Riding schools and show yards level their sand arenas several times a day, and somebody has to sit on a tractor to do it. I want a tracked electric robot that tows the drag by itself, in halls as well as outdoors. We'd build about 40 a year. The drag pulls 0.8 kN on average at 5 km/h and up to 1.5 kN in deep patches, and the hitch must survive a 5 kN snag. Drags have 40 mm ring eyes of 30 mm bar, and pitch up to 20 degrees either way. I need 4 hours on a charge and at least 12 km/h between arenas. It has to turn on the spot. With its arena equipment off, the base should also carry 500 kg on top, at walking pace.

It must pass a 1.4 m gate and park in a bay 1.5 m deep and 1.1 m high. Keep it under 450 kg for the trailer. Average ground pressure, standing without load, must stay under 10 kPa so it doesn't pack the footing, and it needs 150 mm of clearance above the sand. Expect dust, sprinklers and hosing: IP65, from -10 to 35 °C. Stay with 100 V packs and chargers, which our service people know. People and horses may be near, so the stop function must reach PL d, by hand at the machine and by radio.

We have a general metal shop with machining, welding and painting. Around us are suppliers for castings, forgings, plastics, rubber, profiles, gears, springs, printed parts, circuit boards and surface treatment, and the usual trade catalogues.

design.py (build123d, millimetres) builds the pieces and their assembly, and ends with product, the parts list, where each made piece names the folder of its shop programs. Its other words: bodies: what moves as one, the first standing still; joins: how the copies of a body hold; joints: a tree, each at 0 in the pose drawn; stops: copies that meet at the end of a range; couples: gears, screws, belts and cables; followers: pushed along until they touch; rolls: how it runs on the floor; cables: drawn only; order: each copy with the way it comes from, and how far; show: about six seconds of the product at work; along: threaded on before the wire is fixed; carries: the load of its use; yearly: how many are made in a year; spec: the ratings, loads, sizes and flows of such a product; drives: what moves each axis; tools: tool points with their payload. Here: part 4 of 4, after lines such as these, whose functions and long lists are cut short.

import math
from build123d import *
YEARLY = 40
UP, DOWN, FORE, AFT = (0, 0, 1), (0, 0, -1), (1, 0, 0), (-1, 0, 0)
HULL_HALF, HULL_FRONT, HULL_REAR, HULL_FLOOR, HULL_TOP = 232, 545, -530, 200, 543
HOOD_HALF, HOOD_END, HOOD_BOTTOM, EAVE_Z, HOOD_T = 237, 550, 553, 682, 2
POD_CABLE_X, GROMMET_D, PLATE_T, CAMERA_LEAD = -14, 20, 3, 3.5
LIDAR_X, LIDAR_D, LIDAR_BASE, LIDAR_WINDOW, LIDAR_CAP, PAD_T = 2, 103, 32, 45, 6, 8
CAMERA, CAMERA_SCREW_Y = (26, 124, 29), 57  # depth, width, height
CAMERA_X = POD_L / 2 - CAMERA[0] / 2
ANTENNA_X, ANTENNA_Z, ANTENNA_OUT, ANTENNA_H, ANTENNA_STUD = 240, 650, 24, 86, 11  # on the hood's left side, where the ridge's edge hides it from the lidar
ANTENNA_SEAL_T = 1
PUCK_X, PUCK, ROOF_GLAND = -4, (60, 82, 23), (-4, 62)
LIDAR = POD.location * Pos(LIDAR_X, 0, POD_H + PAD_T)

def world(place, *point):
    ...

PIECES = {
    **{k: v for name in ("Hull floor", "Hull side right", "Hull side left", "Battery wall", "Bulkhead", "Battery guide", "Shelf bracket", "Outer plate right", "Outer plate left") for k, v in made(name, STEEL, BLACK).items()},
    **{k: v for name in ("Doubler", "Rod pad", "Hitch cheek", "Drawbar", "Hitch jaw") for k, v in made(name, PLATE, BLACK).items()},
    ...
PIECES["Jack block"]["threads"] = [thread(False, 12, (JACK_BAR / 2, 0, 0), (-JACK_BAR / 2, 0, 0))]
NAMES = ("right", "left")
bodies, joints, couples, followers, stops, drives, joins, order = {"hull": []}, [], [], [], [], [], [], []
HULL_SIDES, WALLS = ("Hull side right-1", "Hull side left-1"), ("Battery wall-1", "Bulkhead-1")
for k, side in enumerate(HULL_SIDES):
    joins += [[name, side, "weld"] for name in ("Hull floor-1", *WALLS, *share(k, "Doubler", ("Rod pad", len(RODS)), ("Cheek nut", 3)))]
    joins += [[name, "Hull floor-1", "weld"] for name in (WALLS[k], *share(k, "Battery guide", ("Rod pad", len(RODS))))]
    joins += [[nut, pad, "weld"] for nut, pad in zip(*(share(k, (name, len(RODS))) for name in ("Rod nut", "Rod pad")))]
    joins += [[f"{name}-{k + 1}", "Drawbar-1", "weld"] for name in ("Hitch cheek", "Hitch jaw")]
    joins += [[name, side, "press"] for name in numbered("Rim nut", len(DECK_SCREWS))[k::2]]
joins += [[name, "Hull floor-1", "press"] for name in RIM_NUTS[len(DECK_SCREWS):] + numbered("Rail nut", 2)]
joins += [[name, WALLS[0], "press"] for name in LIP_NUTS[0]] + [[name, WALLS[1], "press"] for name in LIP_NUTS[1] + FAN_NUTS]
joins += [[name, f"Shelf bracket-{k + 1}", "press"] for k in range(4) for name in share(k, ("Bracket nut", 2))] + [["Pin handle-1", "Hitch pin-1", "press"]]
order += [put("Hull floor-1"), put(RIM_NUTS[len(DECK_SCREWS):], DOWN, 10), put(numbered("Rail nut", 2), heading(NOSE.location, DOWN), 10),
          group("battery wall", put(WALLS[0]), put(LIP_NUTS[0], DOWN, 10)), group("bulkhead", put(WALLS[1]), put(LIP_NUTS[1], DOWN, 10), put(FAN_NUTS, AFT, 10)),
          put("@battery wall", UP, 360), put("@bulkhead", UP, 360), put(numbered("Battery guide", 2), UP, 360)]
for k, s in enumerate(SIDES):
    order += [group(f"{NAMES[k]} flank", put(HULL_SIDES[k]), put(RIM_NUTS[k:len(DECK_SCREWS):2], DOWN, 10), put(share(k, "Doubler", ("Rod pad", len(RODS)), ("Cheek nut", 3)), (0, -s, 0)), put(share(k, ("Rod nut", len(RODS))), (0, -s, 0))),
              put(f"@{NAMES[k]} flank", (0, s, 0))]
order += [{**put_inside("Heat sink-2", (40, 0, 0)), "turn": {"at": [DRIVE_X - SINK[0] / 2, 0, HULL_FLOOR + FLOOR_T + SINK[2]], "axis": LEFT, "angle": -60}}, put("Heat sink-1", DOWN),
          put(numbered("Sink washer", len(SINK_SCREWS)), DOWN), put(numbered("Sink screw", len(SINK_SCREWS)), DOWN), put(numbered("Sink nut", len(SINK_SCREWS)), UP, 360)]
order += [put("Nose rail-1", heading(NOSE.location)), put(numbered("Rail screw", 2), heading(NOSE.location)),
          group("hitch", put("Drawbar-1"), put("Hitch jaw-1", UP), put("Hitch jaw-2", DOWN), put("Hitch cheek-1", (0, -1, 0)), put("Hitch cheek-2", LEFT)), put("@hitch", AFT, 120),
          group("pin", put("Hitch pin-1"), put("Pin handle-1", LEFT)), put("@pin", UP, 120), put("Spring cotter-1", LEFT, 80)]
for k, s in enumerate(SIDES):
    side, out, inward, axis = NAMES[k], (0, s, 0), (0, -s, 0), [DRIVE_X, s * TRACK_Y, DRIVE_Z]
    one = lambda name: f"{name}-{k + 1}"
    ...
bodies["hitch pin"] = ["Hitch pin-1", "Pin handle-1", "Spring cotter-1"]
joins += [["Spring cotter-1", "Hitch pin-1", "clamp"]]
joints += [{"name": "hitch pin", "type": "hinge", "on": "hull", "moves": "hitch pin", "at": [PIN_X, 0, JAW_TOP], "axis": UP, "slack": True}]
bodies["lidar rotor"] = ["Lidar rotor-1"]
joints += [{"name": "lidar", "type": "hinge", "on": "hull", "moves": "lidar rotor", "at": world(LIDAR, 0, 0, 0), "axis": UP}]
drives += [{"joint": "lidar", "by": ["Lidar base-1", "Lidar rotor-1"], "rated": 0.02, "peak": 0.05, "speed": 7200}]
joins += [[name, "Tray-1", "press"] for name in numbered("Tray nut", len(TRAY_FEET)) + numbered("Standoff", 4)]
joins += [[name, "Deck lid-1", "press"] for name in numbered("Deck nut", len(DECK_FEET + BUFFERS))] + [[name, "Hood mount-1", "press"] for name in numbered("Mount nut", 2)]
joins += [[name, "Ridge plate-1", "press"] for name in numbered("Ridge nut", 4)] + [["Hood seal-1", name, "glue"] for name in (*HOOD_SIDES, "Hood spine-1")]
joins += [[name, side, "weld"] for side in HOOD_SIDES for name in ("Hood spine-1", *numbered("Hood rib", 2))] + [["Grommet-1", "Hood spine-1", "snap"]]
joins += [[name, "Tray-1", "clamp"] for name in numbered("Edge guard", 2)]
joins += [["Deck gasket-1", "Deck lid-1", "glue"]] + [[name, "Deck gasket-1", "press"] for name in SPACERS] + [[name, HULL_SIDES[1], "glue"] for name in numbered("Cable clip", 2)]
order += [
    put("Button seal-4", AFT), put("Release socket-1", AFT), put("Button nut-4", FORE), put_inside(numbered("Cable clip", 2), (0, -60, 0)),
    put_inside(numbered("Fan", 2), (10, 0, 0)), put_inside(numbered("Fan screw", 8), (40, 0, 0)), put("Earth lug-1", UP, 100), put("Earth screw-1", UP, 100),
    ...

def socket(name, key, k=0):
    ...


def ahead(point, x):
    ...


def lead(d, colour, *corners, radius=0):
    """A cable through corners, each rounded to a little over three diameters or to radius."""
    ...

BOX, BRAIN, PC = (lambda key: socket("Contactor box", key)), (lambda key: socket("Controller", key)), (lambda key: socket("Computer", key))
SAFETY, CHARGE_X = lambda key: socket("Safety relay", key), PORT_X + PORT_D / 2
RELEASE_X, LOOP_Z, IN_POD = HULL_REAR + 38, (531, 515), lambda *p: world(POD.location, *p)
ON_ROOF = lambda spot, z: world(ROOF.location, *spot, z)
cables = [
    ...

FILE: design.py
    lead(5, "black", world(LIDAR, -LIDAR_D / 2 - 10, 0, 14), world(LIDAR, -LIDAR_D / 2 - 40, 0, 14), world(LIDAR, -150, 22, 16), ON_ROOF(ROOF_GLAND, 66), ON_ROOF(ROOF_GLAND, 0), ON_ROOF(ROOF_GLAND, -70), (-130, 60, 670), ahead(PC("lidar"), -60), PC("lidar"), radius=90),
    *[lead(3, "black", ON_ROOF((PUCK_X, y), -12), ON_ROOF((PUCK_X, y), -60), (-140, (end := socket("Router", key))[1], 660), (10, end[1], 630), ahead(end, 0), end, radius=25) for key, y in (("satellite", -2), ("radio", 2))],
    lead(3, "black", (ANTENNA_X, HOOD_HALF + ANTENNA_SEAL_T - ANTENNA_STUD, ANTENNA_Z), (ANTENNA_X, (end := SAFETY("antenna"))[1], ANTENNA_Z), (-235, end[1], 630), ahead(end, -235), end, radius=12),
    lead(CAMERA_LEAD, "black", IN_POD(CAMERA_X - CAMERA[0] / 2, -32, 15), IN_POD(POD_CABLE_X, -32, 15), IN_POD(POD_CABLE_X, 0, 15), IN_POD(POD_CABLE_X, 0, -130), (-10, 30, 680), ahead(PC("camera"), 30), PC("camera"), radius=12),
]

product = {
    "name": "Tracked riding-arena robot",
    "yearly": YEARLY,
    "pieces": PIECES,
    "bodies": bodies,
    "joins": joins,
    "joints": joints,
    "stops": stops,
    "couples": couples,
    "followers": followers,
    "drives": drives,
    "rolls": {"along": FORE, "wheels": [[f"{side} sprocket", f"Sprocket disc-{2 * k + 1}"] for k, side in enumerate(NAMES)]},
    "tools": [{"on": HULL_SIDES[0], "at": [0, 0, HULL_TOP], "payload_kg": 500}],  # the base vehicle's load, which rests on both flanks in place of the hood
    "carries": [{"on": list(HULL_SIDES), "newtons": 4900}, {"on": ["Hitch pin-1"], "newtons": 5000, "way": AFT}],
    "cables": cables,
    "order": order,
    "show": [{"move": {"lidar": 720}, "seconds": 0.5, "steady": True}, {"move": {"roll": 1400, "lidar": 5760}, "seconds": 3.5}, {"move": {"roll": 600, "lidar": 8640}, "seconds": 2}],
    "spec": {"grams": 330000, "size": [None, 1230, 970], "volts": 100, "ip": 65, "run_hours": 4},
}
